**Leaf-collecting rover**

**Who and why**
- Our garden crews spend autumn raking lawns between beds and trees.
- We build our own field equipment and can repair it ourselves.
- We want a small, self-driving, six-wheeled rocker-bogie rover that vacuums dry, loose leaves.
- Volume: one a year.

**Work**
- Payload 1 kg of leaves; at least 9 litres of room for them.
- Emptied by hand, without tools; the fill can be seen from outside.
- At least 1 m/s on level lawn; climbs 10 degrees.
- Crosses roots and stones 30 mm high, anywhere under it, with all wheels on the ground.
- Turns on the spot without tearing turf.
- At least 15 minutes a charge, on 12 V.
- Carries a forward camera, and senses obstacles ahead and at its four corners.
- Two powered spindles beside the suction mouth, for brushes that we'll develop later.

**Size and mass**
- Passes a 750 mm garden gate.
- Fits a van bay 900 mm long and 700 mm high.
- At most 18 kg empty.

**Safety**
- Children may be near: openings to the fan follow ISO 13857 for children.
- A latching stop, hit from above, cuts all motor power. Releasing it must not restart anything.
- Stops within 0.5 m on level ground.

**Environment**
- Wet grass, leaf dust, 0 to 30 °C.

**Cost and making**
- Materials and bought parts below €1,500.
- The maker is a small prototype workshop. It has no welder and no budget for moulds. Parts that it shapes, rather than cuts from stock, must fit 250 x 250 x 200 mm.

# The design

**What the lawn asks**

1. **Loads.** I size for 18 kg plus 1 kg of leaves: 19 x 9.81 = 186 N, or 93 N a side. As a first estimate I take the weight as above the rocker pivots, though the bin sits further forward; scales must settle it. Then the rear wheel carries 93 x 180/415 = 40 N and the bogie 53 N. I double these for bumps, and let one bogie wheel take the whole 106 N.

2. **Wheels, 120 mm across and 70 wide.** The motor cups hang 60 + 7 - 22.5 = 44.5 mm above the ground. A 90 mm wheel would leave 29.5, so a 30 mm root would strike them.

3. **Six 37 mm gearmotors, 0.6 N m rated, 1.8 at stall.** Ten degrees with an assumed rolling drag of 0.1 needs 32 + 18 = 50 N; six wheels give 6 x 0.6/0.06 = 60 N. Lifting the rear wheel over a 30 mm root takes 40 x 0.06 x 0.87 = 2.1 N m. Its own motor gives 0.6 and the push of the other five 1.5, so rated torque just balances it before rolling drag, and the reserve up to stall does the crossing.

**Legs that follow the ground**

4. **Printed joints on PVC and steel pipe.** Steel tube of 20 x 2 would add about 0.8 kg over the eight pipes and cost more, so only the four at the rocker hubs are made of it, zinc-plated, for about 0.5 kg. PVC pipe with its 2.3 wall has a section modulus of 509 mm³ and bears roughly 45 MPa. At the hub's socket a PVC rear pipe would see 81 N x 198 mm / 509 = 31 MPa, and about the limit in a sideways slide on the same bump. With 0.6 x 106 = 64 N sideways, that slide loads the rocker pipe by 106 x 137 = 14,500, 64 x 287 = 18,400 and 64 x 209 + 106 x 42 = 17,800 N mm about three axes, 29,400 together. PVC would see 29,400/509 = 58 MPa; the steel sees 29,400/464 = 63 and bears 235. The printed joints of these four are to be tested in this case, and so are the bogies' PVC pipes, at 18,700/509 = 37 of 45 MPa before the notch of their screw holes. Epoxy fills the sockets' play; a cross screw clocks each end.

5. **Rocker pivots on turned shafts.** The wheels' load acts 100 mm outboard of the outer bearing, and the two bearings stand only 19 apart. A sideways slide adds 0.6 x 186 N at the ground, 215 mm lower, which makes 42,600 N mm in all. So the inner 6002 takes 42,600/19 = 2,240 N and the outer about 2,430, of 2,850 static. The 15 mm journal sees 42,600/331 = 129 MPa. A printed shaft would break across its layers; 6061 aluminium bears twice that; the shoulder's notch and the bolt's preload are still to be added. The bogies turn on 8 mm shoulder screws in sealed 608 bearings.

6. **A differential bar behind the bin.** It gives the body the mean pitch of both rockers. A geared differential on the pivot axis would run through the bin. Levers of 75 mm drive a bar with 174 mm arms, so 20 degrees at a rocker turns the bar 8.5. Over its eyes the bar is 370 long, too much for the 250 mm limit, so three pieces are lapped and bolted. Spherical bearings in the levers take the bar ends' arc.

**Turning without tearing turf**

7. **Four steered corner wheels.** Skid steering would drag the front and rear wheels sideways: at a friction of 0.6 it needs about 80 N of drive against 60 rated. A spot turn about the middle axle needs 47 degrees in front and 49 at the rear; the joints allow 90. Each steering axis passes through its wheel's middle, so scrub is about 0.6 x 40 x 0.07/4 = 0.42 N m. The servo gives 0.5 rated and 1.1 at peak.

8. **Kingpins of 8 mm 7075.** At a front wheel a side force of 0.6 x 106 = 64 N acts at the ground, 158 mm below the housing: 10,000/50 = 200 MPa, of about 500. An M6 bolt has a core modulus of only 10.7 mm³ and would see about 940. The hub under the housing bears on the lower bearing, so the servo carries no weight. The front kingpins stand 12 mm outboard of their pipes, so that the motors swing past the frame's corners.

**Leaves in, air out**

9. **The fan sits after the basket.** Leaves drawn through an impeller with 15 mm blades would jam it. Here they drop into a lift-out basket, and a grid and rim behind its rear net let only netted air reach the fan. Below the duct's mouth the basket holds 239 x 174 x 243 mm = 10.1 litres.

10. **A soft mouth, 25 mm above the ground.** A rigid nozzle would hit roots; the hose folds back. Raised to 35 mm, the air under its edge would slow from about 6 to 4.3 m/s. The flow, 0.033 m³/s, is an estimate: 9.6 m/s in the 66 mm bore, for dry leaves only.

11. **Guards.** The inlet has 6 mm squares, 17 mm ahead of the blades. The outlet's slots are 5.5 mm wide, with the impeller more than 30 mm behind their outer face. ISO 13857 asks 10 and 20 for children.

**Frame, power and control**

12. **Slotted 20 x 20 aluminium rails.** With no welder, brackets and hammer nuts make the frame, and holders can shift or be replaced. Outriggers carry the hose's bridge and the two brush spindles, whose lowest point is 87 mm up.

13. **Two 12 V, 3 Ah lead-acid batteries.** Level driving takes about 6 A for the wheels, 3 for the blower and 1.5 for the boards. If 60% of 6 Ah is usable, that is 20 minutes; one battery would give at most 10. Lead-acid is heavier than lithium but serves the price.

14. **Stop circuit.** The button stands on the left rail, its top 372 mm up. It is to drop two contactors, not in the model yet, that feed all motor power. Their back contacts brake the motors through resistors, and only the start button pulls them in again.

15. **Sensing and cables.** Five ultrasonic rangers watch ahead and at the corners; a webcam sits on the bin. The compass stands on a mast, and each battery's two leads run taped as a pair so that their fields nearly cancel there. Motor and servo leads follow the pipes in ties, with slack at the pivots, and pass a clamp under each upper side rail.

**Making one**

- **PLA, printed:** knuckles, housings, hubs, wheels, ducts. Sockets lie so that they bend along the layers; bearing seats are reamed. No moulds are needed.
- **ASA, printed:** everything that holds a gearmotor or the blower's motor, since a loaded gearmotor passes the 55 °C at which PLA softens.
- **Acrylic, ABS, PET and foam, laser-cut:** deck, bin, nets, films, gaskets. The bin is clear, to show the fill.
- **Aluminium, turned:** shafts, spacers, couplers, hubs. The bolts of the rocker, bogie and bar pivots clamp metal, not plastic that creeps.
- **Sawn stock:** rails, pipes, corner angles.
- **Bought:** motors, servos, bearings, rod ends, hose, batteries, modules.

**Order of assembly**

1. Lower frame onto the deck, then boards, outriggers and uprights.
2. Rocker blocks with their bearings, upper frame, plates and controls.
3. Rocker shafts and hubs; pipes bonded in; bogies hung on.
4. Servos with kingpins, motor mounts, motors, wheels.
5. Lead clamps over the suspension's leads, batteries, mast and differential; set the link rods until the frame is level.
6. Bin walls equipped flat on the bench, then cemented; bin bolted to the deck.
7. Down tube, hose, spindle motors, remaining cables, basket, lid.

For service, wheels come off by four screws, and the hose by a clip and its collar's screw. A bonded pipe is replaced together with its joints.

**Check against the brief**

- Payload 1 kg: met on even ground, at 40 x 198/1,315 = 6 of PLA's 50 MPa in the hub's socket; to be tested for creep and in a sideways slide over a bump, which the steel pipes bear by calculation but the printed joints and PVC pipes have yet to prove. Room 9 litres: met, 10.1. Dry, loose leaves will fill it well before 1 kg.
- Vacuuming: to be tested, as the flow is estimated; if leaves stay down, the blower must grow.
- Emptying: not met yet; lid and basket lift straight out, but 6 mm beside the basket leaves no room for fingers, so it needs a handle. Visible fill: to be tested; the films along the basket's sides are clear, since translucent ones would veil the leaves, but dust may cloud them.
- Speed: met by calculation: 250 x 0.377/60 = 1.57 m/s unloaded, about 1.4 on the level. Slope: met on torque; grip to be tested.
- Roots of 30 mm: clearance met at 44.5 for rigid parts; wheels on the ground met, as a bogie tips only 6.5 of its 30 degrees; climbing to be tested.
- Spot turn: angles met; turf wear to be tested.
- 15 minutes: to be tested, estimated at 20 without the current that holds the brakes off; 3.6/0.25 - 10.5 = 3.9 A is left for that.
- 12 V supply, camera and spindles: met. Sensing: not met for low obstacles, since the rangers look out level from 532 mm up or more. Half a metre ahead, a beam that spreads 15 degrees downward is still 532 - 134 = 398 mm up, above a child lying on the grass. They must sit lower, the forward one ahead of the duct and the others clear of the links and wheels, which would hide their view; height and aim are to be tested.
- Gate: met, 640 mm straight and 655 while steering.
- Van bay: met, 757 mm long (about 800 with a rear motor turned backward) and 618 high.
- Mass: estimated at 16.3 kg, which leaves 1.7 for leads, brakes, contactors and covers; to be weighed.
- Shaped parts within 250 x 250 x 200 mm: met; the bar's centre is the longest, at 248.
- Fan openings: met as drawn; but above 6 mm, which the inlet's squares just reach, 30 are asked, so they must be cut smaller. Stop and restart: planned in the circuit, but not met until its contactors, which aren't drawn yet, have a place at the power board; to be tested. Stopping distance: to be tested, estimated at 0.4 m to a crawl; the brakes must do the rest.
- Wet grass, dust, 0 to 30 °C: the ball bearings are sealed, but the motors and boards aren't, so this isn't met. They need covers, and sealed rangers must replace the open ones, which a cover would blind; all are then to be tested for wet, dust and heat.
- Cost: not costed; a priced parts list must come before release. Pipe, printed joints, hobby motors and lead-acid serve it.

**What I don't accept:** nothing holds the rover on a slope once stopped. It needs spring-applied brakes that the contactors release, good for at least 32 x 0.06 = 1.9 N m at the wheels together; how many wheels must share this for grip is to be worked out.

**Still open:** each wheel hangs on its gearbox's own bush, 23 mm beyond the boss. In a slide its 6 mm shaft sees (106 x 23 + 64 x 60)/21.2 = 296 MPa; unless the motor's maker allows that, each wheel needs its own bearing. PLA parts soften in a hot, closed van: they must become ASA, unless the buyer, whom I've yet to ask, can keep it cool.

**Trade-off I accept:** wet leaves stay on the lawn.

**To the buyer:** the model below still shows the rover without these changes. I'll release it only once the brakes, contactors, lower, sealed rangers, covers, basket handle and smaller inlet squares are in and the open points settled.

design.py (build123d, millimetres) builds the pieces and their assembly, and ends with product, the parts list, where each made piece names the folder of its shop programs. Part 1 of 3:

FILE: design.py
"""Six-wheeled rocker-bogie rover that vacuums leaves. x forward, y to its left, z up; x = 0 at the rocker pivots."""

from collections import defaultdict
from contextlib import contextmanager
from functools import cache
from math import acos, asin, atan2, cos, degrees, radians, sin, tan

from build123d import *


X, Y, Z = Vector(1, 0, 0), Vector(0, 1, 0), Vector(0, 0, 1)
SIDES = {"right": -1, "left": 1}
LEAD_IN = 0.5
FIT = 0.2  # play of a printed pocket, on the diameter
PRESS = 0.05  # interference of a seat in a printed piece
CLEAR = {2.2: 2.7, 2.9: 3.4, 3: 3.4, 4: 4.5, 5: 5.5, 8: 8.2}  # holes that screws pass
PILOT = {2.2: 1.7, 2.9: 2.3}  # holes for thread-forming screws
PITCH = {3: 0.5, 4: 0.7, 5: 0.8, 6: 1, 8: 1.25}

# Frame: T-slot profile 20 x 20, slot 6
RAIL, SLOT, SLOT_LIP, SLOT_ROOM, RAIL_CORE, RAIL_BORE, RAIL_WEB = 20, 6.2, 1.8, 11, 7.8, 4.2, 1.06
FRAME_REAR, FRAME_FRONT, FRAME_WIDTH, FRAME_LOW, FRAME_TOP = -205, 285, 320, 160, 270
FRAME_SIDE, FRAME_DEEP = FRAME_WIDTH / 2, FRAME_TOP - FRAME_LOW
RAIL_Y = FRAME_SIDE - RAIL / 2
LEVELS = (FRAME_LOW + RAIL / 2, FRAME_TOP - RAIL / 2)
CROSS_X = (FRAME_REAR + RAIL / 2, FRAME_FRONT - RAIL / 2)
SIDE_RAIL, BAR_RAIL = FRAME_FRONT - FRAME_REAR - 2 * RAIL, FRAME_WIDTH - 2 * RAIL
OUTRIGGER, OUTRIGGER_Y, OUTRIGGER_Z = 150, 100, LEVELS[0] + RAIL
UPRIGHT, UPRIGHT_X, UPRIGHT_Y, UPRIGHT_FOOT = 170, 333, OUTRIGGER_Y - RAIL, 105
BRACKET, BRACKET_WALL, BRACKET_HOLES = 28, 3, (10, 19)
PLATE, END_PLATE, END_PLATE_Y = 5, 40, 125
SWITCH_PLATE, SWITCH_PLATE_Y, BUTTON_HOLE = 80, 45, 22.3
START_AT, SWITCH_AT, SWITCH_PANEL = (-15, 0), (22, 0), 2
POD_AT, POD, POD_WALL, POD_HEIGHT, POD_SCREW = Vector(100, 134, FRAME_TOP), 44, 3, 80, 30  # the stop button stands on the left rail, to be hit from above
DECK = 5
DECK_SCREWS = [(x, s * RAIL_Y) for x in (-120, 45, 200) for s in (-1, 1)] + [(x, 0) for x in CROSS_X]

# Suspension, for the left side
WHEEL, WHEEL_WIDTH = 120, 70
AXLE_Z = WHEEL / 2
ROCKER = Vector(0, 203, (FRAME_LOW + FRAME_TOP) / 2)
KNUCKLE, KNUCKLE_WIDTH, COLLAR = 32, 28, 2
BOGIE_INNER = Vector(180, ROCKER.Y, 188)
BOGIE = BOGIE_INNER + Y * (KNUCKLE_WIDTH + COLLAR)
HOUSING_TOP = 203
FRONT_END, REAR_PIN = Vector(330, BOGIE.Y, BOGIE.Z), Vector(-235, 258, 174)  # where the pipes aim in the steering housings
FRONT_OFFSET = 12  # the front kingpins stand outboard of their pipes, so that the motors swing past the frame's corners
FRONT_PIN = FRONT_END + Y * FRONT_OFFSET
KNEE = Vector(55, BOGIE.Y, 105)
MIDDLE = Vector(65, BOGIE.Y + 52, AXLE_Z)
ROCKER_SWING, BOGIE_SWING, STEER_SWING = 20, 30, 90
PIPE, PIPE_WALL, PIPE_HOLE = 20, 2.3, 3.2
STEEL_PIPES, STEEL_WALL = ("Rear pipe", "Rocker pipe"), 2  # a sideways slide on a bump would overload them in PVC
SOCKET, SOCKET_PLAY, SOCKET_FLOOR, SOCKET_SCREW, SOCKET_MOUTH, SOCKET_FLATS, SOCKET_CHAMFER = 27, 0.3, 20, 32, 44, 25.6, 1
PIPE_START = SOCKET_FLOOR + FIT
PIPES = {"Rear pipe": (ROCKER, REAR_PIN), "Rocker pipe": (ROCKER, BOGIE_INNER), "Front pipe": (BOGIE, FRONT_END), "Middle pipe": (BOGIE, KNEE)}

# The rockers run in sealed 6002-2RS ball bearings, the other pivots and the kingpins in sealed 608-2RS, given as bore, outside, width
B608, SPACER_8, JOURNAL = (8, 22, 7), 12, 7.99
B6002, SPACER_15, ROCKER_JOURNAL = (15, 32, 9), 19, 14.99
SPACER_PLAY = 0.5  # a web between the bearings keeps each spacer on the axis
PIVOT_SPACER = KNUCKLE_WIDTH - 2 * B608[2]
BLOCK_WIDTH, BLOCK_FLANGE, BLOCK_BOSS, BLOCK_SCREW_X = 56, 8, 44, 19
BLOCK_DEEP = BLOCK_FLANGE + RAIL
ROCKER_SPACER, ROCKER_JOURNAL_LENGTH, ROCKER_CAP = BLOCK_DEEP - 2 * B6002[2], BLOCK_DEEP - 0.5, 4
SHAFT, SHAFT_NOSE, SHAFT_LENGTH, SHAFT_PCD, SHAFT_M8, SHAFT_M4 = 26, 3, 40, 17, 18, 11
SHAFT_Y = FRAME_SIDE + BLOCK_FLANGE
SHAFT_KEY, SHAFT_M3 = Vector(SHAFT / 2, 0, ROCKER.Y - SHAFT_Y), 8
HUB, HUB_BOSS, HUB_FACE_Y, HUB_BODY, HUB_SCREW_SEAT, HUB_KEY_SEAT = 38, 30, 220, 28, 5, 17
STOP_PIN, STOP_PIN_R, STOP_PIN_SUNK, STOP_TAB, STOP_GROOVE = 8, 30, 16, 20, 5.6  # the rocker's stop, under its hub
LUG_ANGLE, LUG_LEAN, LUG_R, LUG_REACH, LUG_HEIGHT = 60, 17, 11.6, 19, 7  # the bogie's stop, under its knuckle, midway between its pipes
BOGIE_BOLT_SUNK = 9
BOGIE_SHOULDER, BOGIE_SHOULDER_LENGTH, BOGIE_THREAD = 7.98, 50, 11  # ISO 7379 shoulder screw 8 x 50, M6
SLEEVE, SLEEVE_FLANGE, SLEEVE_GLUE = 14, 16, 0.1  # bonded into the bogie's knuckle, so that the bolt clamps only metal
SLEEVE_LENGTH = KNUCKLE_WIDTH + COLLAR - BOGIE_BOLT_SUNK

# Differential
LEVER, LEVER_ROOT, LEVER_NECK, LEVER_THICK, LEVER_HEAD = 75, 27, 18, 12, 6
GE5 = (5, 13, 8, 6)  # spherical plain bearing: bore, outside, ball width, ring width
LINK_Y, LINK_Z = SHAFT_Y + SHAFT_NOSE + LEVER_HEAD / 2, ROCKER.Z + LEVER
LINK, LINK_BACK, LINK_GAP_BACK = 20, 28, 12
LINK_NUT, LINK_ROD = 22, 16  # where the captive nut bears, and where the rod begins
BAR_X, BAR_THICK, BAR_WIDE, BAR_EYE, BAR_LAP = -68, 20, 36, 22, (70, 124)
BAR_SCREWS = [(x, y) for x in (82, 116) for y in (-6, 6)]
BAR_SPACER, BAR_POST = BAR_THICK - 2 * B608[2], LINK_Z - BAR_THICK / 2 - FRAME_TOP
JOURNAL_LENGTH, BAR_BORE = BAR_THICK - 0.5, 5.2
ROD_END, ROD_END_BALL, ROD_END_THREAD = 36, 12, 17

# Steering
HOUSING, HOUSING_HEIGHT, BEAK, BEAK_WIDTH = 42, 45, 40, 24
SERVO_BODY, SERVO_NOSE, SERVO_SUNK, SERVO_PROUD = (20, 40.5), 10.25, 8, 29.5
SERVO_HOLES = [(x, y) for x in (-5, 5) for y in (14.5, -34.5)]  # standard servo, 49 x 10
HORN, HORN_PCD, HORN_FACE, HORN_THICK = 20, 14, 15, 3  # 25T disc horn, four M3 on a 14 circle
KINGPIN_HEAD, KINGPIN_FLANGE, KINGPIN_SEAT, KINGPIN_LENGTH = 23, 5, 24, 43.5
HORN_SEAT, HORN_SEAT_DEEP, HORN_RELIEF, HORN_RELIEF_DEEP = HORN + 0.05, 1, 6.5, 2  # the flange centres on the horn and clears its middle screw
KINGPIN_SPACER = HOUSING_HEIGHT - KINGPIN_SEAT - 2 * B608[2]
# The kingpin slides to the horn's height, within 1 mm, and retaining compound fixes it there in its bearings. The hub is pushed up against
# the lower one and set on a flat. So the servo carries no weight, whether the wheel stands or hangs
KINGPIN, HUB_SET_DOWN, KINGPIN_FLAT, KINGPIN_FLAT_LENGTH, KINGPIN_ROOM = 7.98, 8, 3, 7, 1.5
KINGPIN_FLAT_Z = HORN_FACE - HOUSING_HEIGHT - HUB_SET_DOWN
MOUNT_DISC, MOUNT_DISC_HEIGHT, MOUNT_ARM, MOUNT_INNER, MOUNT_BACK = 46, 20, 24, 40, 58
MOUNT_TOP = HOUSING_TOP - HOUSING_HEIGHT - 1 - AXLE_Z
MOUNT_FLOOR = 4

# Wheel drives: 37 mm gearmotor, six M3 on a 31 circle, shaft 7 off centre
GEARBOX, MOTOR_LENGTH, MOTOR_OFFSET, MOTOR_PCD, MOTOR_BOSS, MOTOR_SHAFT, MOTOR_REACH = 37, 70, 7, 31, 12, 6, 21
MOTOR_SCREWS = (60, 120, 240, 300)
CUP, CUP_FLOOR, MOTOR_FACE = 45, 4, 29
COUPLER, COUPLER_LENGTH, COUPLER_PILOT, COUPLER_PILOT_LENGTH, COUPLER_PCD = 26, 12, 10, 2, 18
KINGPIN_HUB_Z = HOUSING_TOP - HOUSING_HEIGHT - COLLAR - COUPLER_LENGTH - AXLE_Z
RIBS, RIB, RIB_HEIGHT, RIB_WAVE, RIM_CROWN, RIM_BORE = 48, 1.8, 1.5, 1.5, 1.2, 109.6
RING_BACK, RING_FRONT, RING_WALL, WHEEL_HUB, WHEEL_HUB_FACE, WHEEL_SCREW_SEAT = -10, 16, 2.6, 38, 4, -2
SPOKES, SPOKE = 8, 4.5

# Bin and lid
BIN_REAR, BIN_LENGTH, BIN_WIDTH, BIN_TOP, BIN_WALL = -32, 270, 200, 578, 4
BIN_FRONT, BIN_X, BIN_FLOOR = BIN_REAR + BIN_LENGTH, BIN_REAR + BIN_LENGTH / 2, FRAME_LOW + BIN_WALL
BIN_HEIGHT, BIN_INSIDE = BIN_TOP - BIN_FLOOR, BIN_WIDTH - 2 * BIN_WALL
BIN_SCREWS = [(x, y) for x in (-90, 90) for y in (-60, 60)]
STRIP, STRIP_WALL = 12, 1.5
CAP_LEG, CAP_WALL, CAP_DROP, CAP_LIP = 22, 3, 33, 7
STRIP_LENGTH = BIN_TOP - CAP_DROP - FRAME_LOW - 1
LID_SIZE, LID, LID_GASKET, LID_SQUEEZE, EDGING, EDGING_BANDS = (BIN_LENGTH + 6, BIN_WIDTH + 6), 3, 3, 0.8, 1, (21, 14)
KNOB_FOOT, KNOB_FLANGE, KNOB_NECK, KNOB_TOP, KNOB_HEIGHT, KNOB_PCD = 53, 3, 31, 40, 35, 45
GASKET, GASKET_FITTED = 2, 1.4

# Basket; its netting is cut from sheet
BASKET_X, BASKET_LENGTH, BASKET_WIDTH, BASKET_HEIGHT, BASKET_FOOT = 106, 244, 180, 280, 4
POST, POST_WALL, FILM, NET, MESH, MESH_BAR, BASKET_FLOOR = 18, 1.5, 0.5, 1, 11, 1.2, 3
SIDE_NET = (BASKET_LENGTH - 2 * POST_WALL, BASKET_HEIGHT - BASKET_FOOT)
END_NET = BASKET_WIDTH - 2 * (POST_WALL + FILM + NET)
REAR_NET_HEIGHT = 326
FRONT_NET_HEIGHT = 246  # it ends under the duct's mouth
# A grid on the bin's rear wall backs the rear net, and its rim lets air reach the blower only through that net
PLENUM, PLENUM_WALL, PLENUM_CELLS, PLENUM_BAR, PLENUM_PLAY = (132, 194), 3, (6, 9), 2, 0.5
PLENUM_DEEP = BASKET_X - SIDE_NET[0] / 2 - PLENUM_PLAY - BIN_REAR - BIN_WALL
PLENUM_Z = BIN_FLOOR + BASKET_FOOT + REAR_NET_HEIGHT - PLENUM[1] / 2

# Duct
DUCT, DUCT_WALL, DUCT_X, DUCT_Z, DUCT_BEND = 72, 3, 382, 460, 95
DUCT_BORE, SPIGOT, DUCT_LAP, DOWN_TUBE, HOSE_CUFF = DUCT - 2 * DUCT_WALL, 69, 8, 98, 16
FLANGE, FLANGE_THICK, FLANGE_PCD = 100, 4, 87
HOSE_TOP, HOSE_BORE, HOSE, HOSE_PITCH = DUCT_Z - DUCT_BEND - DOWN_TUBE, SPIGOT + 0.1, 73.5, 4
GROUND_GAP = 25  # the hose's free end is the mouth, and folds back over roots and stones
INTAKE_Z, INTAKE_HEIGHT, INTAKE_WALL, INTAKE_SCREW_Z = 122, 18, 4, 120
INTAKE_SLIT, INTAKE_EARS, INTAKE_CLAMP = 2, 11, Vector(0, 46, 7)

# Blower
BLOWER_Z, SCROLL, SCROLL_ANGLES, CASING_DEEP, CASING_WALL, COVER = 452, (68, 88), (215, -90), 52, 3, 4
OUTLET_REACH, OUTLET_TOP = 85, -39
OUTLET_BARS, OUTLET_BAR, OUTLET_BAR_DEEP = 5, 2, 12  # the impeller runs 35 behind their 5.5 mm slots, where ISO 13857 asks 20 for a child
EYE, SHROUD, GUARD, GUARD_PITCH = 76, 15, 86, 7.2  # the blades run 17 behind the guard's 6 mm squares, where ISO 13857 asks 10 for a child
LUG, LUG_ANGLES = 10, (185, 120, 5, -85)
FAN_MOTOR, FAN_MOTOR_LENGTH, FAN_MOTOR_BOSS, FAN_MOTOR_HOLES, FAN_SHAFT, FAN_REACH = 42, 66, 17.5, 29, 5, 21.5  # 775 motor face
MOTOR_SLEEVE, MOTOR_SLEEVE_LENGTH = 47, 38
# Narrow blades that leave at 20 degrees take 0.039 N m at 6000 rpm, for 0.033 m3/s: 9.5 m/s in the duct and 6 m/s under its mouth
IMPELLER, IMPELLER_EYE, IMPELLER_DISC, BLADES, BLADE_ROOT, BLADE_TIP, BLADE_HEIGHT, BLADE_SWEEP = 124, 64, 4, 8, 4, 1.6, 15, (30, 60)

# Sweeper motors on the outriggers. They carry no brushes
SWEEPER, SWEEPER_CUP, SWEEPER_PLATE, SWEEPER_SCREWS = Vector(432, OUTRIGGER_Y + RAIL / 2, 108), 27, (377, 415), (390, 403)

# Batteries, sensors and boards
BATTERY, TRAY_WALL, TRAY_FLOOR, TRAY_HEIGHT, TRAY_REAR, TRAY_TAB = (98, 56, 80), 2.5, 2, 35, -208, 14
BATTERY_PAD = (80, 40, 2)  # holds the battery down in its tray
POSTS, POST_BLOCK = {"plus": -40, "minus": 40}, (14, 13, 10)  # along the battery, at its +y side
FUSE_HOLDER, FUSE_TAB, RING_LUG_TAB, RING_LUG_MOUTH = (18, 12, 36), 3, 1.5, Vector(19, 0, 3.25)
BATTERY_PAIR = 5  # between the middles of a battery's two leads
TRAY = (BATTERY[0] + 2 * TRAY_WALL + 1, BATTERY[1] + 2 * TRAY_WALL + 1)
MAST_Y, MAST_HEIGHT, MAST, MAST_SCREWS = 15, 72, (12, 24), (22, 42)
RANGER, RANGER_HOLES, RANGER_CANS, RANGER_Z, RANGER_SLANT = (45, 20), ((-20.5, 8), (20.5, -8)), 26, 532, 35  # HC-SR04
RANGER_SCREWS, RANGER_BOSS = (20, 32), 2
SHELF, SHELF_WIDTH, SHELF_THICK, SHELF_DROP, SHELF_Z, CAMERA_X = 74, 50, 6, 26, BIN_TOP - 1, 48
SHELF_SCREWS = [(y, SHELF_Z - 12) for y in (-15, 15)]
THICK_PLATE = 8  # plates that take a knock; their screws are sunk
PCB, CARRIER, STANDOFF = 1.6, 3, 5
BOARD_Z = FRAME_LOW + CARRIER + STANDOFF
POWER_BOARD, SMALL_MODULE = (70, 108), ((21, 43), [(-7.5, -15), (7.5, 15)])
OUTLETS = ("driver 2", "driver 1", "blower", "servos", "driver 3", "driver 4")
PLUGS = {  # keyed upright plugs on the power board: place, step from the first pole to the second, and height when mated
    **{name: (-29, y, (0, -7.2), 24) for name, y in (("right battery", -22), ("left battery", 14))},
    **{name: (28, -40 + 12 * k, (0, 5), 20) for k, name in enumerate(OUTLETS)},
    **{name: (-20 + 10 * k, 48, (2.5, 0), 10) for k, name in enumerate(("main switch", "computer", "stop button", "start button", "stop signal"))},
}
BOARDS = {  # size, mounting holes and places on the deck
    "Power board": (POWER_BOARD, [(x, y) for x in (-31, 31) for y in (-50, 50)], [(-148, -53)]),
    "Motor driver": ((43, 43), [(-18.5, -18.5), (18.5, 18.5)], [(-89, -113), (-89, -66), (-89, -19), (-104, 26.5)]),
    "Relay module": ((26, 50), [(-10, -22), (10, 22)], [(-51, -111)]),
    "Blower controller": (*SMALL_MODULE, [(-51, -63)]),
    "Step-down module": (*SMALL_MODULE, [(-51, -18.5), (-47, 27)]),
    "Microcontroller": ((53.3, 101.6), [(-24.1, -35.6), (24.1, -36.8), (-24.1, 39.4), (24.1, 45.7)], [(-155, 61)]),  # Arduino Mega 2560, USB toward -y
    "Servo board": ((25, 62), [(-9.5, -28), (9.5, 28)], [(-111, 104)]),
    "Level shifter": ((16, 21), [(5.5, -7.5), (5.5, 7.5)], [(-111, 60.5)]),
    "Inertial sensor": ((16, 21), [(5.5, -7.5), (5.5, 7.5)], [(-22, 121)]),
    "Computer": ((56, 85), [(x, y) for x in (-24.5, 24.5) for y in (-19, 39)], [(-66, 92)]),  # holes 58 x 49
}
CARRIERS = {  # rectangles as extents in x and y, and the screws to the deck
    "Power carrier": ([(-184, -36, -136, 3.5)], [(-145, -122), (-158, -8), (-54, -66)]),
    "Logic carrier": ([(-184, -36, 4.5, 136), (-36, -12, 106, 136)], [(-145, 125), (-150, 14), (-50, 26)]),
}
COMPASS, COMPASS_HOLES = (14, 22), ((0, -8), (0, 8))

# Leads: a tie round each pipe and each corner mount, and a clamp under each upper side rail
MOTOR_LEAD, SERVO_LEAD, TIE, TIE_THICK = 5, 2.5, 3.6, 1
LANES = {"inner": (-2.6, 12.3), "outer": (2.6, 12.3), "servo": (0, 15.2)}  # in a pipe's tie: toward the outside, and below the pipe's axis
ARM_TIE_Z, ARM_LEAD_Y = 60, -MOUNT_BACK - MOTOR_LEAD / 2 - 0.1
CLAMP_X, CLAMP, CLAMP_SQUEEZE, CLAMP_TAB, CLAMP_SCREW = -54, 48, 0.3, 11, 2.5
CLAMP_GROOVES = {"rear": (-18, MOTOR_LEAD), "rear servo": (-11.5, SERVO_LEAD), "front servo": (-6.5, SERVO_LEAD), "front": (12, MOTOR_LEAD), "middle": (19, MOTOR_LEAD)}


# Features that many pieces share

def stand(origin, z=Z, x=None):
    """The place whose z axis points along z."""
    return Location(Plane(origin=origin, z_dir=z, x_dir=x))


def polar(r, angle):
    return (r * cos(radians(angle)), r * sin(radians(angle)))


def square_pattern(pcd):
    return [polar(pcd / 2, 45 + 90 * k) for k in range(4)]


def block(x0, x1, y0, y1, z0, z1, mode=Mode.ADD):
    with Locations((x0, y0, z0)):
        Box(x1 - x0, y1 - y0, z1 - z0, align=Align.MIN, mode=mode)


def rod(start, way, d, length, mode=Mode.ADD):
    with Locations(stand(start, way)):
        Cylinder(d / 2, length, align=(Align.CENTER, Align.CENTER, Align.MIN), mode=mode)


def cone(start, way, d0, d1, length, mode=Mode.ADD):
    with Locations(stand(start, way)):
        Cone(d0 / 2, d1 / 2, length, align=(Align.CENTER, Align.CENTER, Align.MIN), mode=mode)


def hole(start, way, d, depth):
    rod(start, way, d, depth, Mode.SUBTRACT)


def seat(start, way, d, depth):
    """A bore with a lead-in."""
    hole(start, way, d, depth)
    cone(start, way, d + 2 * LEAD_IN, d, LEAD_IN, Mode.SUBTRACT)


def bearing_seats(start, way, bearing, width, spacer=SPACER_8):
    """A seat at each end of a hub, with shoulders that touch the outer rings only, and cones that lead the spacer into the web between them."""
    _, outside, deep = bearing
    shoulder, web = outside - 3, spacer + SPACER_PLAY
    hole(start, way, web, width)
    for face, inward in ((Vector(start), way), (Vector(start) + way * width, -way)):
        seat(face, inward, outside - PRESS, deep)
        cone(face + inward * deep, inward, shoulder, web, (shoulder - web) / 2 * tan(radians(32)), Mode.SUBTRACT)


def sunk_screw(start, way):
    """The hole for a slot screw in a thick plate, from the plate's outer face."""
    hole(start, way, CLEAR[5], THICK_PLATE)
    hole(start, way, 10.5, THICK_PLATE - PLATE)


def outline(points, plane=Plane.XY):
    with BuildSketch(plane) as sketch:
        Polygon(*points, align=None)
    return sketch.sketch


def hexagon(flats, z=0):
    with BuildSketch(Plane.XY.offset(z)) as sketch:
        RegularPolygon(flats / 2, 6, major_radius=False, rotation=30)
    return sketch.sketch


def turned(profile):
    """A body of revolution about z from its (radius, z) outline."""
    with BuildPart() as piece:
        revolve(outline(profile, Plane.XZ), Axis.Z)
    return piece.part


def heading(pipe):
    start, end = PIPES[pipe]
    return (end - start).normalized()


def pipe_length(pipe):
    start, end = PIPES[pipe]
    return (end - start).length - 2 * PIPE_START


def across(way):
    """The level direction, toward the outside, in which a socket's screw lies."""
    level = Z.cross(way).normalized()
    return level if level.Y > 0 else -level


def socket_boss(centre, way, start=0):
    rim = SOCKET_MOUTH - SOCKET_CHAMFER
    rod(Vector(centre) + way * start, way, SOCKET, rim - start)
    cone(Vector(centre) + way * rim, way, SOCKET, SOCKET - 2 * SOCKET_CHAMFER, SOCKET_CHAMFER)


def socket_bore(centre, way):
    """The pipe's bore, and the cross hole with its two spot faces."""
    seat(Vector(centre) + way * SOCKET_MOUTH, -way, PIPE + SOCKET_PLAY, SOCKET_MOUTH - SOCKET_FLOOR)
    screw, side = Vector(centre) + way * SOCKET_SCREW, across(way)
    hole(screw - side * SOCKET / 2, side, PIPE_HOLE, SOCKET)
    for s in (-1, 1):
        hole(screw + side * s * SOCKET_FLATS / 2, side * s, 7.5, 3)


def mirrored(left):
    with BuildPart() as piece:
        add(left)
        mirror(about=Plane.XZ, mode=Mode.REPLACE)
    return piece.part


def sheet(size, thickness, holes=(), corner=0):
    """A flat rectangle about its middle, with round holes given as (x, y, d)."""
    with BuildPart() as piece:
        with BuildSketch():
            RectangleRounded(*size, corner) if corner else Rectangle(*size)
            for x, y, d in holes:
                with Locations((x, y)):
                    Circle(d / 2, mode=Mode.SUBTRACT)
        extrude(amount=thickness)
    return piece.part


# Frame

def rail_section():
    half, lip, room, core = RAIL / 2, RAIL / 2 - SLOT_LIP, SLOT_ROOM / 2, RAIL_CORE / 2
    flank = [(half - 0.6, half), (SLOT / 2, half), (SLOT / 2, lip), (room, lip), (room, room + RAIL_WEB), (core - RAIL_WEB, core)]
    face = flank + [(-u, v) for u, v in reversed(flank)]
    return [(u * c - v * s, u * s + v * c) for c, s in ((1, 0), (0, 1), (-1, 0), (0, -1)) for u, v in face]


def rail(length):
    with BuildPart() as piece:
        with BuildSketch():
            Polygon(*rail_section(), align=None)
            Circle(RAIL_BORE / 2, mode=Mode.SUBTRACT)
        extrude(amount=length)
    return piece.part


def make_side_rail():
    return rail(SIDE_RAIL)


def make_cross_rail():
    return rail(FRAME_WIDTH)


def make_outrigger():
    return rail(OUTRIGGER)


def make_upright():
    return rail(UPRIGHT)


def make_bar_rail():
    return rail(BAR_RAIL)


def make_end_plate():
    return sheet((END_PLATE, FRAME_DEEP), PLATE, [(0, z - ROCKER.Z, CLEAR[5]) for z in LEVELS], 3)


def make_switch_plate():
    with BuildPart() as piece:
        add(sheet((SWITCH_PLATE, FRAME_DEEP), PLATE, [(0, z - ROCKER.Z, CLEAR[5]) for z in LEVELS] + [(*START_AT, BUTTON_HOLE)], 3))
        with Locations(SWITCH_AT):
            Box(19 - PRESS, 12.7 - PRESS, 2 * PLATE, mode=Mode.SUBTRACT)
            Box(25, 19, 2 * (PLATE - SWITCH_PANEL), mode=Mode.SUBTRACT)  # room for the switch's spring ears
    return piece.part


def make_stop_pod():
    """It overhangs the rail's inner side, where the button's leads leave"""
    rail_y = RAIL_Y - POD_AT.Y
    with BuildPart() as piece:
        block(-POD_SCREW - 9, POD_SCREW + 9, rail_y - RAIL / 2, rail_y + RAIL / 2, 0, THICK_PLATE)
        rod((0, 0, 0), Z, POD, POD_HEIGHT)
        hole((0, 0, 0), Z, POD - 2 * POD_WALL, POD_HEIGHT - PLATE)
        seat((0, 0, POD_HEIGHT), -Z, BUTTON_HOLE, PLATE)
        for s in (-1, 1):
            sunk_screw((s * POD_SCREW, rail_y, THICK_PLATE), -Z)
    return piece.part


def deck_bolts():
    return [(BIN_X + x, y) for x, y in BIN_SCREWS] + [point for _, screws in CARRIERS.values() for point in screws]


def make_deck():
    middle = (FRAME_REAR + FRAME_FRONT) / 2
    holes = [(x - middle, y, CLEAR[5]) for x, y in DECK_SCREWS] + [(x - middle, y, CLEAR[4]) for x, y in deck_bolts()]
    return sheet((FRAME_FRONT - FRAME_REAR, FRAME_WIDTH), DECK, holes, 3)


# Rockers and bogies

def make_rocker_block():
    """z points out of the frame's side, y up."""
    groove = STOP_PIN + 0.4
    swing = ROCKER_SWING - degrees(0.2 / STOP_PIN_R)
    with BuildPart() as piece:
        with BuildSketch():
            RectangleRounded(BLOCK_WIDTH, FRAME_DEEP, 3)
        extrude(amount=BLOCK_FLANGE)
        with BuildSketch():
            RectangleRounded(BLOCK_BOSS, FRAME_DEEP - 2 * RAIL - 2 * FIT, 3)
        extrude(amount=-RAIL)
        bearing_seats((0, 0, BLOCK_FLANGE), -Z, B6002, BLOCK_DEEP, SPACER_15)
        with Locations(*[(s * BLOCK_SCREW_X, z - ROCKER.Z, BLOCK_FLANGE) for s in (-1, 1) for z in LEVELS]):
            CounterBoreHole(CLEAR[5] / 2, 5.25, BLOCK_FLANGE - PLATE, BLOCK_FLANGE)
        with BuildSketch(Plane.XY.offset(BLOCK_FLANGE)):
            SlotArc(CenterArc((0, 0), STOP_PIN_R, 270 - swing, 2 * swing, mode=Mode.PRIVATE), groove)
        extrude(amount=-STOP_GROOVE, mode=Mode.SUBTRACT)
    return piece.part


def make_rocker_shaft():
    """z = 0 is the shoulder on the outer bearing; the journal runs through both bearings."""
    r, c, journal, tip = SHAFT / 2, LEAD_IN, ROCKER_JOURNAL / 2, -ROCKER_JOURNAL_LENGTH
    with BuildPart() as piece:
        add(turned([(0, tip), (journal - c, tip), (journal, tip + c), (journal, 0), (SPACER_15 / 2, 0), (SPACER_15 / 2, SHAFT_NOSE),
                    (r, SHAFT_NOSE), (r, SHAFT_LENGTH - c), (r - c, SHAFT_LENGTH), (0, SHAFT_LENGTH)]))
        hole((0, 0, tip), Z, 8, SHAFT_M8)
        hole((0, 0, tip), Z, 6.8, SHAFT_M8 + 3)
        for x, y in square_pattern(SHAFT_PCD):
            hole((x, y, SHAFT_LENGTH), -Z, 4, SHAFT_M4)
            hole((x, y, SHAFT_LENGTH), -Z, 3.3, SHAFT_M4 + 2)
        hole(SHAFT_KEY, -X, 3, SHAFT_M3)
        hole(SHAFT_KEY, -X, 2.5, SHAFT_M3 + 2)
    return piece.part


def spacer(outside, bore, length):
    return turned([(bore / 2, 0), (outside / 2, 0), (outside / 2, length), (bore / 2, length)])


def make_pivot_spacer():
    return spacer(SPACER_8, CLEAR[8], PIVOT_SPACER)


def make_pivot_collar():
    return spacer(SPACER_8, CLEAR[8], COLLAR)


def make_rocker_spacer():
    return spacer(SPACER_15, B6002[0] + FIT, ROCKER_SPACER)


def make_rocker_cap():
    return spacer(SPACER_15, CLEAR[8], ROCKER_CAP)


def make_bogie_sleeve():
    """z = 0 is the nose on the bearing's inner ring; the bolt's head bears on the flange."""
    bore, r, neck = B608[0] / 2, SLEEVE / 2, SLEEVE_LENGTH - COLLAR
    return turned([(bore, 0), (SPACER_8 / 2, 0), (SPACER_8 / 2, COLLAR), (r - LEAD_IN, COLLAR), (r, COLLAR + LEAD_IN), (r, neck),
                   (SLEEVE_FLANGE / 2, neck), (SLEEVE_FLANGE / 2, SLEEVE_LENGTH), (bore, SLEEVE_LENGTH)])


def make_bar_spacer():
    return spacer(SPACER_8, CLEAR[8], BAR_SPACER)


def make_kingpin_spacer():
    return spacer(SPACER_8, CLEAR[8], KINGPIN_SPACER)


@cache
def make_left_rocker_hub():
    inner, face, r = SHAFT_Y + SHAFT_NOSE - ROCKER.Y, HUB_FACE_Y - ROCKER.Y, HUB / 2
    back = Plane(origin=(0, inner, 0), x_dir=-X, z_dir=Y)
    root, neck, step = LEVER_ROOT / 2, LEVER_NECK / 2, LEVER - LEVER_NECK
    with BuildPart() as piece:
        rod((0, inner, 0), Y, HUB, -inner)
        with BuildSketch(Plane(origin=(0, -HUB_BODY / 2, 0), x_dir=-X, z_dir=Y)):
            Circle(r + 1)
            Polygon((-r - 3, 9), (-r + 2, -r), (r - 2, -r), (r + 3, 9), (0, r), align=None)
        extrude(amount=HUB_BODY)
        cone((0, HUB_BODY / 2, 0), Y, HUB_BOSS + 3, HUB_BOSS, face - HUB_BODY / 2)
        extrude(outline([(-root, 0), (root, 0), (neck, step), (-neck, step)], back), LEVER_THICK, dir=Y)
        with BuildSketch(back):
            with Locations((0, LEVER)):
                Circle(neck)
            with Locations((0, (LEVER + step) / 2)):
                Rectangle(LEVER_NECK, LEVER - step)
        extrude(amount=LEVER_HEAD)
        with BuildSketch(back):
            SlotCenterPoint((0, -STOP_PIN_R / 2), (0, -STOP_PIN_R), STOP_TAB)
        extrude(amount=-HUB_BODY / 2 - inner)
        for pipe in ("Rear pipe", "Rocker pipe"):
            socket_boss((0, 0, 0), heading(pipe), 12)
        for pipe in ("Rear pipe", "Rocker pipe"):
            socket_bore((0, 0, 0), heading(pipe))
            hole(heading(pipe) * SOCKET_FLOOR, -heading(pipe), PIPE - 2 * PIPE_WALL, 2)
        seat((0, inner, 0), Y, SHAFT + FIT, SHAFT_LENGTH - SHAFT_NOSE)
        for x, z in square_pattern(SHAFT_PCD):
            hole((x, face, z), -Y, CLEAR[4], face)
            hole((x, face, z), -Y, 7.6, HUB_SCREW_SEAT)
        hole((0, 0, 0), Z, CLEAR[3], r)
        hole((0, 0, HUB_KEY_SEAT), Z, 6, r)
        hole((0, inner, -STOP_PIN_R), Y, STOP_PIN - PRESS, STOP_PIN_SUNK)
        hole((0, inner, LEVER), Y, GE5[1] - PRESS, LEVER_HEAD)
    return piece.part


def make_right_rocker_hub():
    return mirrored(make_left_rocker_hub())


def sector(r0, r1, angle, y):
    """A piece of a ring that hangs under the y axis and leans forward."""
    with BuildSketch(Plane(origin=(0, y, 0), x_dir=-X, z_dir=Y)) as sketch:
        Circle(r1)
        Circle(r0, mode=Mode.SUBTRACT)
        Polygon((0, 0), *(polar(3 * r1, -90 - LUG_LEAN + k * angle / 2) for k in (-1, 0, 1)), align=None, mode=Mode.INTERSECT)
    return sketch.sketch


@cache
def make_left_rocker_knuckle():
    half, way = KNUCKLE_WIDTH / 2, -heading("Rocker pipe")
    with BuildPart() as piece:
        rod((0, -half, 0), Y, KNUCKLE, KNUCKLE_WIDTH)
        socket_boss((0, 0, 0), way)
        extrude(sector(LUG_R, LUG_REACH, LUG_ANGLE, -half), KNUCKLE_WIDTH + LUG_HEIGHT)
        socket_bore((0, 0, 0), way)
        bearing_seats((0, -half, 0), Y, B608, KNUCKLE_WIDTH)
    return piece.part


def make_right_rocker_knuckle():
    return mirrored(make_left_rocker_knuckle())


@cache
def make_left_bogie_knuckle():
    half = KNUCKLE_WIDTH / 2
    with BuildPart() as piece:
        rod((0, -half, 0), Y, KNUCKLE, KNUCKLE_WIDTH)
        chamfer(piece.faces().sort_by(Axis.Y)[-1].edges(), 1)
        for pipe in ("Front pipe", "Middle pipe"):
            socket_boss((0, 0, 0), heading(pipe), 5)
        for pipe in ("Front pipe", "Middle pipe"):
            socket_bore((0, 0, 0), heading(pipe))
        extrude(sector(LUG_R - 0.5, LUG_REACH + 0.6, LUG_ANGLE + 2 * BOGIE_SWING, -half), LUG_HEIGHT - COLLAR + 0.6, mode=Mode.SUBTRACT)
        hole((0, -half, 0), Y, SLEEVE + SLEEVE_GLUE, KNUCKLE_WIDTH)
        seat((0, half, 0), -Y, SLEEVE_FLANGE + 2 * FIT, BOGIE_BOLT_SUNK + COLLAR)
    return piece.part


def make_right_bogie_knuckle():
    return mirrored(make_left_bogie_knuckle())


def pipe_holes(pipe):
    end = SOCKET_SCREW - PIPE_START
    return (end, pipe_length(pipe) - end)


def suspension_pipe(pipe):
    with BuildPart() as piece:
        with BuildSketch():
            Circle(PIPE / 2)
            Circle(PIPE / 2 - (STEEL_WALL if pipe in STEEL_PIPES else PIPE_WALL), mode=Mode.SUBTRACT)
        extrude(amount=pipe_length(pipe))
        for z in pipe_holes(pipe):
            hole((-PIPE / 2, 0, z), X, PIPE_HOLE, PIPE)
    return piece.part


def make_rear_pipe():
    return suspension_pipe("Rear pipe")


def make_rocker_pipe():
    return suspension_pipe("Rocker pipe")


def make_front_pipe():
    return suspension_pipe("Front pipe")


def make_middle_pipe():
    return suspension_pipe("Middle pipe")


# Differential

def bar_plan():
    """x runs along the bar."""
    wide, eye, waist = BAR_WIDE / 2, BAR_EYE / 2, BAR_LAP[0]
    with BuildSketch() as sketch:
        Polygon((-LINK_Y, -eye), (-waist, -wide), (waist, -wide), (LINK_Y, -eye), (LINK_Y, eye), (waist, wide), (-waist, wide), (-LINK_Y, eye), align=None)
        with Locations((LINK_Y, 0), (-LINK_Y, 0)):
            Circle(eye)
    return sketch.sketch


def make_bar_centre():
    with BuildPart() as piece:
        extrude(bar_plan(), BAR_THICK)
        block(-BAR_LAP[1], BAR_LAP[1], -BAR_WIDE, BAR_WIDE, 0, BAR_THICK, Mode.INTERSECT)
        for s in (-1, 1):
            block(*sorted((s * BAR_LAP[0], s * LINK_Y)), -BAR_WIDE, BAR_WIDE, BAR_THICK / 2, BAR_THICK, Mode.SUBTRACT)
            for x, y in BAR_SCREWS:
                hole((s * x, y, 0), Z, CLEAR[3], BAR_THICK)
        bearing_seats((0, 0, 0), Z, B608, BAR_THICK)
    return piece.part


def make_bar_end():
    cheek = (BAR_THICK - ROD_END_BALL - FIT) / 2
    with BuildPart() as piece:
        extrude(bar_plan(), BAR_THICK)
        block(BAR_LAP[0] + FIT, LINK_Y + BAR_EYE, -BAR_WIDE, BAR_WIDE, 0, BAR_THICK, Mode.INTERSECT)
        block(0, BAR_LAP[1] + FIT, -BAR_WIDE, BAR_WIDE, 0, BAR_THICK / 2, Mode.SUBTRACT)
        block(LINK_Y - 14, LINK_Y + BAR_EYE, -BAR_WIDE, BAR_WIDE, cheek, BAR_THICK - cheek, Mode.SUBTRACT)
        for x, y in BAR_SCREWS:
            hole((x, y, 0), Z, CLEAR[3], BAR_THICK)
        hole((LINK_Y, 0, 0), Z, CLEAR[8], BAR_THICK)
    return piece.part


def make_bar_post():
    """A foot on the rail, a shoulder for the lower bearing's inner ring, and the journal."""
    bore, step, top, r = BAR_BORE / 2, BAR_POST - COLLAR, BAR_POST + JOURNAL_LENGTH, JOURNAL / 2
    return turned([(bore, 0), (RAIL / 2, 0), (RAIL / 2, step), (SPACER_8 / 2, step), (SPACER_8 / 2, BAR_POST), (r, BAR_POST),
                   (r, top - LEAD_IN), (r - LEAD_IN, top), (bore, top)])


def make_bar_cap():
    return spacer(SPACER_8, BAR_BORE, PLATE)


def make_link():
    half, gap = LINK / 2, GE5[2] + FIT
    with BuildPart() as piece:
        block(-LINK_BACK, 0, -half, half, -half, half)
        rod((0, -half, 0), Y, LINK, LINK)
        fork = [(-LINK_GAP_BACK, half), (-LINK_GAP_BACK, -2), (-LINK_GAP_BACK - 5, -half), (LINK, -half), (LINK, half)]
        extrude(outline(fork, Plane.XZ), gap / 2, both=True, mode=Mode.SUBTRACT)
        hole((0, -half, 0), Y, 5.2, LINK)
        hole((-LINK_BACK, 0, 0), X, CLEAR[8], LINK_BACK - LINK_ROD + 1)
        flats = 13 + FIT
        nut = [(-flats / 2, half), *(polar(flats / 2 / cos(radians(30)), angle) for angle in (210, 270, 330)), (flats / 2, half)]
        extrude(outline(nut, Plane.YZ.offset(-LINK_NUT)), 4 + FIT, dir=X, mode=Mode.SUBTRACT)
    return piece.part


# Steering and wheel mounts

def teardrop(r, reach, width, z=0):
    """A circle drawn out toward -y to a flat end."""
    corner = Vector(width / 2, -reach)
    touch = polar(r, degrees(atan2(corner.Y, corner.X) + acos(r / corner.length)))
    with BuildSketch(Plane.XY.offset(z)) as sketch:
        Circle(r)
        Polygon((-touch[0], touch[1]), (-corner.X, corner.Y), (corner.X, corner.Y), touch, align=None)
    return sketch.sketch


def steering_housing(pipe, pin):
    """z = 0 is the face that the servo's lugs bear on."""
    centre, way = PIPES[pipe][1] - Vector(pin.X, pin.Y, HOUSING_TOP), -heading(pipe)
    width, length = SERVO_BODY
    with BuildPart() as piece:
        extrude(teardrop(HOUSING / 2, BEAK, BEAK_WIDTH), -HOUSING_HEIGHT)
        undercut = [(-HOUSING / 2 - 1, -HOUSING_HEIGHT), (-BEAK, -HOUSING_HEIGHT), (-BEAK, -16)]
        extrude(outline(undercut, Plane.YZ), HOUSING, both=True, mode=Mode.SUBTRACT)
        socket_boss(centre, way, 8)
        socket_bore(centre, way)
        block(-width / 2 - 0.3, width / 2 + 0.3, SERVO_NOSE - length - 0.3, SERVO_NOSE + 0.3, -SERVO_SUNK - 0.6, 0, Mode.SUBTRACT)
        hole((0, 0, 0), -Z, KINGPIN_HEAD + 1.5, KINGPIN_SEAT)
        bearing_seats((0, 0, -KINGPIN_SEAT), -Z, B608, HOUSING_HEIGHT - KINGPIN_SEAT)
        for x, y in SERVO_HOLES:
            hole((x, y, 0), -Z, PILOT[2.9], 9)
    return piece.part


@cache
def make_left_front_housing():
    return steering_housing("Front pipe", FRONT_PIN)


def make_right_front_housing():
    return mirrored(make_left_front_housing())


@cache
def make_left_rear_housing():
    return steering_housing("Rear pipe", REAR_PIN)


def make_right_rear_housing():
    return mirrored(make_left_rear_housing())


def make_kingpin():
    """z = 0 is the face that bears on the servo's horn; the flat looks toward +x."""
    r, head, tip = KINGPIN / 2, KINGPIN_HEAD / 2, -KINGPIN_LENGTH
    with BuildPart() as piece:
        add(turned([(0, tip), (r - LEAD_IN, tip), (r, tip + LEAD_IN), (r, -KINGPIN_FLANGE), (head, -KINGPIN_FLANGE), (head, HORN_SEAT_DEEP),
                    (HORN_SEAT / 2 + 0.3, HORN_SEAT_DEEP), (HORN_SEAT / 2, HORN_SEAT_DEEP - 0.3), (HORN_SEAT / 2, 0), (0, 0)]))
        hole((0, 0, 0), -Z, HORN_RELIEF, HORN_RELIEF_DEEP)
        for x, y in square_pattern(HORN_PCD):
            hole((x, y, 0), -Z, 3.2, KINGPIN_FLANGE)
        block(KINGPIN_FLAT, KINGPIN, -r, r, KINGPIN_FLAT_Z - KINGPIN_FLAT_LENGTH / 2, KINGPIN_FLAT_Z + KINGPIN_FLAT_LENGTH / 2, Mode.SUBTRACT)
    return piece.part


def make_kingpin_hub():
    """z = 0 is the nose that carries the lower bearing's inner ring."""
    bore, r, foot = B608[0] / 2, COUPLER / 2, -COLLAR - COUPLER_LENGTH
    with BuildPart() as piece:
        add(turned([(bore, foot), (r, foot), (r, -COLLAR), (SPACER_8 / 2, -COLLAR), (SPACER_8 / 2, 0), (bore, 0)]))
        hole((0, 0, -HUB_SET_DOWN), X, 4, r)
        for x, y in square_pattern(COUPLER_PCD):
            hole((x, y, foot), Z, 3, COUPLER_LENGTH)
    return piece.part


def motor_screws():
    return [Vector(*polar(MOTOR_PCD / 2, angle)) + Y * MOTOR_OFFSET for angle in MOTOR_SCREWS]


def motor_pocket(face, depth):
    """The room for a gearmotor whose face lies at that place, with the holes in the floor in front of it."""
    plane = Plane(face)
    world, out = plane.from_local_coords, plane.z_dir
    seat(world((0, MOTOR_OFFSET, -depth)), out, GEARBOX + 2 * FIT, depth)
    hole(plane.origin, out, MOTOR_BOSS + 2 * FIT, CUP_FLOOR)
    for point in motor_screws():
        hole(world(point), out, CLEAR[3], CUP_FLOOR)


AXLE = stand((0, 0, 0), Y, -X)  # z runs out along the left axle, y up


def make_corner_mount():
    """The origin is the middle of the wheel; the motor lies toward -y."""
    low, bend = MOUNT_TOP - MOUNT_DISC_HEIGHT, 10
    with BuildPart() as piece:
        with BuildSketch(Plane.YZ) as arm:
            Polygon((0, MOUNT_TOP), (-MOUNT_BACK, MOUNT_TOP), (-MOUNT_BACK, MOTOR_OFFSET), (-MOUNT_INNER, MOTOR_OFFSET), (-MOUNT_INNER, low), (0, low), align=None)
            fillet([v for v in arm.vertices() if (v.X, v.Y) == (-MOUNT_BACK, MOUNT_TOP)], bend + MOUNT_DISC_HEIGHT - 2)
            fillet([v for v in arm.vertices() if (v.X, v.Y) == (-MOUNT_INNER, low)], bend)
        extrude(amount=MOUNT_ARM / 2, both=True)
        extrude(teardrop(MOUNT_DISC / 2, MOUNT_INNER - bend, MOUNT_ARM, low), MOUNT_DISC_HEIGHT)
        rod((0, -MOUNT_BACK, MOTOR_OFFSET), Y, CUP, MOUNT_BACK - MOTOR_FACE + CUP_FLOOR)
        motor_pocket(AXLE * Pos(0, 0, -MOTOR_FACE), MOUNT_BACK - MOTOR_FACE)
        seat((0, 0, MOUNT_TOP), -Z, COUPLER + SOCKET_PLAY, MOUNT_TOP - KINGPIN_HUB_Z)
        hole((0, 0, KINGPIN_HUB_Z), -Z, B608[0] + 1, KINGPIN_ROOM)
        for x, y in square_pattern(COUPLER_PCD):
            hole((x, y, low), Z, CLEAR[3], KINGPIN_HUB_Z - low)
            hole((x, y, low), Z, 6.2, KINGPIN_HUB_Z - MOUNT_FLOOR - low)
    return piece.part


@cache
def make_left_middle_mount():
    knee, way = KNEE - MIDDLE, -heading("Middle pipe")
    back, r = -knee.Y + SOCKET / 2, CUP / 2
    with BuildPart() as piece:
        socket_boss(knee, way, -12)
        block(knee.X - 30, knee.X - 2, -back - 1, 0, 0, 2 * knee.Z, Mode.SUBTRACT)
        top = knee + way * (SOCKET_FLOOR + 2)
        web = [(knee.X - 2, knee.Z), (-r + 3, MOTOR_OFFSET + 10), (r - 3, MOTOR_OFFSET + 10), (top.X + 3, top.Z - 5), (top.X, top.Z)]
        extrude(outline(web, Plane.XZ.offset(-knee.Y)), SOCKET / 2 - 2, both=True)
        rod((0, -back, MOTOR_OFFSET), Y, CUP, back - MOTOR_FACE + CUP_FLOOR)
        motor_pocket(AXLE * Pos(0, 0, -MOTOR_FACE), back - MOTOR_FACE)
        socket_bore(knee, way)
    return piece.part


def make_right_middle_mount():
    return mirrored(make_left_middle_mount())


# Wheels; z runs outward along the axle from the wheel's middle

def crowned(radius):
    half = WHEEL_WIDTH / 2
    with BuildPart() as piece:
        with BuildSketch(Plane.XZ):
            with BuildLine():
                Polyline((radius - RIM_CROWN, half), (0, half), (0, -half), (radius - RIM_CROWN, -half))
                ThreePointArc((radius - RIM_CROWN, -half), (radius, 0), (radius - RIM_CROWN, half))
            make_face()
        revolve(axis=Axis.Z)
    return piece.part


def make_rim():
    half, bore = WHEEL_WIDTH / 2, RIM_BORE / 2
    with BuildPart() as rib:
        with BuildSketch(Plane.YZ.offset(bore + 1)):
            with BuildLine():
                for u in (-RIB / 2, RIB / 2):
                    ThreePointArc((u, -half), (u + RIB_WAVE / 2, -half / 2), (u, 0))
                    ThreePointArc((u, 0), (u - RIB_WAVE / 2, half / 2), (u, half))
                for v in (-half, half):
                    Line((-RIB / 2, v), (RIB / 2, v))
            make_face()
        extrude(amount=WHEEL / 2 - bore, dir=X)
        add(crowned(WHEEL / 2), mode=Mode.INTERSECT)
    with BuildPart() as piece:
        add(crowned(WHEEL / 2 - RIB_HEIGHT))
        add(turned([(0, -half), (bore, -half), (bore, RING_BACK - 4), (bore - 1.6, RING_BACK - 2), (bore - 1.6, RING_BACK), (bore, RING_BACK),
                    (bore, half - LEAD_IN), (bore + LEAD_IN, half), (0, half)]), mode=Mode.SUBTRACT)
        with PolarLocations(0, RIBS):
            add(rib.part)
    return piece.part

def make_wheel_centre():
    outer, hub = RIM_BORE / 2 - FIT, WHEEL_HUB / 2
    tip = outer - 0.6
    with BuildPart() as spoke:
        with BuildSketch(Plane.XZ):
            with BuildLine():
                Line((hub - 1, WHEEL_HUB_FACE), (hub - 1, RING_BACK + 3))
                ThreePointArc((hub - 1, RING_BACK + 3), (35, -1), (tip, RING_BACK + 3))
                Line((tip, RING_BACK + 3), (tip, RING_FRONT + 8))
                ThreePointArc((tip, RING_FRONT + 8), (45, RING_FRONT + 5), (37, 13))
                ThreePointArc((37, 13), (28, 6.8), (hub - 1, WHEEL_HUB_FACE))
            make_face()
        extrude(amount=SPOKE / 2, both=True)
    with BuildPart() as piece:
        add(turned([(outer - RING_WALL, RING_BACK), (outer - LEAD_IN, RING_BACK), (outer, RING_BACK + LEAD_IN), (outer, RING_FRONT), (outer - RING_WALL, RING_FRONT)]))
        rod((0, 0, RING_BACK), Z, WHEEL_HUB, WHEEL_HUB_FACE - RING_BACK)
        with PolarLocations(0, SPOKES):
            add(spoke.part)
        seat((0, 0, RING_BACK), Z, COUPLER_PILOT + FIT, 3 * COUPLER_PILOT_LENGTH)
        cone((0, 0, RING_BACK + 3 * COUPLER_PILOT_LENGTH), Z, COUPLER_PILOT + FIT, 1, COUPLER_PILOT / 2, Mode.SUBTRACT)
        with Locations(*[(x, y, WHEEL_HUB_FACE) for x, y in square_pattern(COUPLER_PCD)]):
            CounterBoreHole(CLEAR[3] / 2, 3.1, WHEEL_HUB_FACE - WHEEL_SCREW_SEAT)
    return piece.part


def coupler(bore):
    """z = 0 is the face that bears on the wheel; the set screw lies along x."""
    r, pilot, c = COUPLER / 2, COUPLER_PILOT / 2, LEAD_IN
    with BuildPart() as piece:
        add(turned([(bore / 2, -COUPLER_LENGTH), (r, -COUPLER_LENGTH), (r, 0), (pilot, 0), (pilot, COUPLER_PILOT_LENGTH - c),
                    (pilot - c, COUPLER_PILOT_LENGTH), (bore / 2, COUPLER_PILOT_LENGTH)]))
        hole((0, 0, -COUPLER_LENGTH / 2), X, 4, r)
        for x, y in square_pattern(COUPLER_PCD):
            hole((x, y, 0), -Z, 3, COUPLER_LENGTH)
    return piece.part


def make_coupler():
    return coupler(MOTOR_SHAFT)


# Bin

def make_bin_floor():
    return sheet((BIN_LENGTH, BIN_WIDTH), BIN_WALL, [(x, y, CLEAR[4]) for x, y in BIN_SCREWS])


def wall(width, holes):
    """A wall as seen from outside; holes as (across, height above the ground, d)."""
    return sheet((width, BIN_HEIGHT), BIN_WALL, [(u, z - BIN_FLOOR - BIN_HEIGHT / 2, d) for u, z, d in holes])


def make_side_wall():
    return wall(BIN_LENGTH, [(u - BIN_LENGTH / 2, RANGER_Z, CLEAR[2.9]) for u in RANGER_SCREWS])


def make_front_wall():
    holes = [(0, DUCT_Z, DUCT_BORE)] + [(u, DUCT_Z + v, CLEAR[4]) for u, v in square_pattern(FLANGE_PCD)]
    holes += [(s * (BIN_WIDTH / 2 - u), RANGER_Z, CLEAR[2.9]) for s in (-1, 1) for u in RANGER_SCREWS]
    return wall(BIN_INSIDE, holes + [(y, z, CLEAR[4]) for y, z in SHELF_SCREWS])


def make_rear_wall():
    return wall(BIN_INSIDE, [(0, BLOWER_Z, EYE)] + [(u, BLOWER_Z + v, CLEAR[4]) for u, v in scroll_lugs()])


def angle_section(leg, thickness, length):
    with BuildPart() as piece:
        extrude(outline([(0, 0), (leg, 0), (leg, thickness), (thickness, thickness), (thickness, leg), (0, leg)]), length)
    return piece.part


def make_corner_strip():
    return angle_section(STRIP, STRIP_WALL, STRIP_LENGTH)


def make_corner_cap():
    """The origin is the bin's top corner; the lip locates the lid."""
    lip = (LID_SIZE[0] - BIN_LENGTH) / 2 + 0.4
    out = lip + 2.6
    with BuildPart() as piece:
        block(-CAP_WALL, CAP_LEG, -CAP_WALL, CAP_LEG, -CAP_DROP, -out)
        for z, reach in ((-out, CAP_WALL), (-CAP_WALL + 1, out)):
            with BuildSketch(Plane.XY.offset(z)):
                with Locations((-reach, -reach)):
                    Rectangle(CAP_LEG + reach, CAP_LEG + reach, align=Align.MIN)
        loft()
        block(-out, CAP_LEG, -out, CAP_LEG, -CAP_WALL + 1, CAP_LIP)
        block(0, CAP_LEG, 0, CAP_LEG, -CAP_DROP, 0, Mode.SUBTRACT)
        block(-lip, CAP_LEG, -lip, CAP_LEG, 0, CAP_LIP, Mode.SUBTRACT)
    return piece.part


def make_lid():
    return sheet(LID_SIZE, LID, [(x, y, CLEAR[3]) for x, y in square_pattern(KNOB_PCD)])


def lid_frame(bands, thickness):
    with BuildPart() as piece:
        with BuildSketch():
            Rectangle(*LID_SIZE)
            RectangleRounded(LID_SIZE[0] - 2 * bands[0], LID_SIZE[1] - 2 * bands[1], 1, mode=Mode.SUBTRACT)
        extrude(amount=thickness)
    return piece.part


def make_lid_edging():
    return lid_frame(EDGING_BANDS, EDGING)


def make_lid_gasket():
    return lid_frame((10, 10), LID_GASKET)


def make_knob():
    with BuildPart() as piece:
        add(turned([(0, 0), (KNOB_FOOT / 2, 0), (KNOB_FOOT / 2, KNOB_FLANGE), (KNOB_NECK / 2 + 1.5, KNOB_FLANGE), (KNOB_NECK / 2, KNOB_FLANGE + 2),
                    (KNOB_TOP / 2, KNOB_HEIGHT), (0, KNOB_HEIGHT)]))
        fillet(piece.faces().sort_by(Axis.Z)[-1].edges(), 1.5)
        for x, y in square_pattern(KNOB_PCD):
            hole((x, y, 0), Z, CLEAR[3], KNOB_FLANGE)
    return piece.part


# Basket

def net(width, height, pitch=MESH):
    opening = Rectangle(pitch - MESH_BAR, pitch - MESH_BAR).wire()
    cells = GridLocations(pitch, pitch, int((width - 4) // pitch), int((height - 4) // pitch))
    web = Face(Rectangle(width, height).wire(), [cell * opening for cell in cells])
    with BuildPart() as piece:
        extrude(web, NET, dir=Z, clean=False)
    return piece.part


def make_side_net():
    return net(*SIDE_NET)


def make_rear_net():
    return net(END_NET, REAR_NET_HEIGHT)


def make_front_net():
    return net(END_NET, FRONT_NET_HEIGHT)


def make_basket_film():
    return sheet(SIDE_NET, FILM)


def make_basket_floor():
    return sheet((SIDE_NET[0] - 2 * NET, END_NET), BASKET_FLOOR)


def make_basket_post():
    return angle_section(POST, POST_WALL, BASKET_HEIGHT)


def make_plenum():
    """z = 0 is the rim that is cemented to the wall, y is up; the top edge leads the basket past."""
    width, height = PLENUM
    room = (width - 2 * PLENUM_WALL, height - 2 * PLENUM_WALL)
    pitch = [(size + PLENUM_BAR) / count for size, count in zip(room, PLENUM_CELLS)]
    with BuildPart() as piece:
        add(sheet(PLENUM, PLENUM_DEEP))
        chamfer(piece.faces().sort_by(Axis.Z)[-1].edges().sort_by(Axis.Y)[-1], 1.5)
        with BuildSketch():
            Rectangle(*room)
        extrude(amount=PLENUM_DEEP - PLENUM_WALL, mode=Mode.SUBTRACT)
        with BuildSketch():
            with GridLocations(*pitch, *PLENUM_CELLS):
                Rectangle(pitch[0] - PLENUM_BAR, pitch[1] - PLENUM_BAR)
        extrude(amount=PLENUM_DEEP, mode=Mode.SUBTRACT)
    return piece.part


# Duct

def duct_flange(thickness):
    with BuildPart() as piece:
        with BuildSketch():
            Circle(FLANGE / 2)
            Circle(DUCT_BORE / 2, mode=Mode.SUBTRACT)
            with Locations(*square_pattern(FLANGE_PCD)):
                Circle(CLEAR[4] / 2, mode=Mode.SUBTRACT)
        extrude(amount=thickness)
    return piece.part


def make_elbow_gasket():
    return duct_flange(GASKET)


def make_elbow():
    """z leaves the bin's wall, y is up."""
    straight = DUCT_X - BIN_FRONT - GASKET_FITTED - DUCT_BEND
    with BuildPart() as piece:
        with BuildSketch():
            Circle(DUCT / 2)
            Circle(DUCT_BORE / 2, mode=Mode.SUBTRACT)
        extrude(amount=straight)
        revolve(piece.faces().sort_by(Axis.Z)[-1], Axis((0, -DUCT_BEND, straight), X), 90)
        add(duct_flange(FLANGE_THICK))
        hole((0, -DUCT_BEND, straight + DUCT_BEND), Y, SPIGOT + FIT, DUCT_LAP)
    return piece.part


def make_down_tube():
    """z = 0 is the seam with the elbow."""
    bore, r, spigot, foot = DUCT_BORE / 2, DUCT / 2, SPIGOT / 2, -DOWN_TUBE
    return turned([(bore, DUCT_LAP), (bore, foot - HOSE_CUFF), (spigot - 0.3, foot - HOSE_CUFF), (spigot, foot - HOSE_CUFF + 1), (spigot, foot),
                   (r, foot + r - spigot), (r, -LEAD_IN), (r - 0.3, 0), (spigot, 0), (spigot, DUCT_LAP - 1), (spigot - 0.3, DUCT_LAP)])


def make_intake():
    """A bridge between the uprights, with a slit collar in which the hose is set to its ground gap. The origin is the middle of the collar's foot."""
    back, span, top = UPRIGHT_X + RAIL / 2 - DUCT_X, UPRIGHT_Y + RAIL / 2, INTAKE_HEIGHT
    screw, under, r = INTAKE_SCREW_Z - INTAKE_Z, INTAKE_HEIGHT - PLATE, HOSE / 2
    with BuildPart() as piece:
        extrude(outline([(back, -span), (back + 12, -span), (-14, -r), (-14, r), (back + 12, span), (back, span)], Plane.XY.offset(under)), PLATE, dir=Z)
        rod((0, 0, 0), Z, HOSE + 2 * INTAKE_WALL, top)
        block(-INTAKE_EARS / 2, INTAKE_EARS / 2, r, INTAKE_CLAMP.Y + 6, 0, top)
        for s in (-1, 1):
            block(back, back + PLATE, s * UPRIGHT_Y - RAIL / 2, s * UPRIGHT_Y + RAIL / 2, screw - 10, top)
            gusset = [(back, top), (back + 15, top), (back + 15, under), (back + PLATE, screw - 10), (back, screw - 10)]
            extrude(outline(gusset, Plane.XZ.offset(-s * (UPRIGHT_Y - 8))), 2, both=True)
            hole((back, s * UPRIGHT_Y, screw), X, CLEAR[5], PLATE)
        seat((0, 0, top), -Z, HOSE, top)
        block(-INTAKE_SLIT / 2, INTAKE_SLIT / 2, 0, span, 0, top, Mode.SUBTRACT)
        hole(INTAKE_CLAMP - X * INTAKE_EARS / 2, X, CLEAR[4], INTAKE_EARS)
    return piece.part
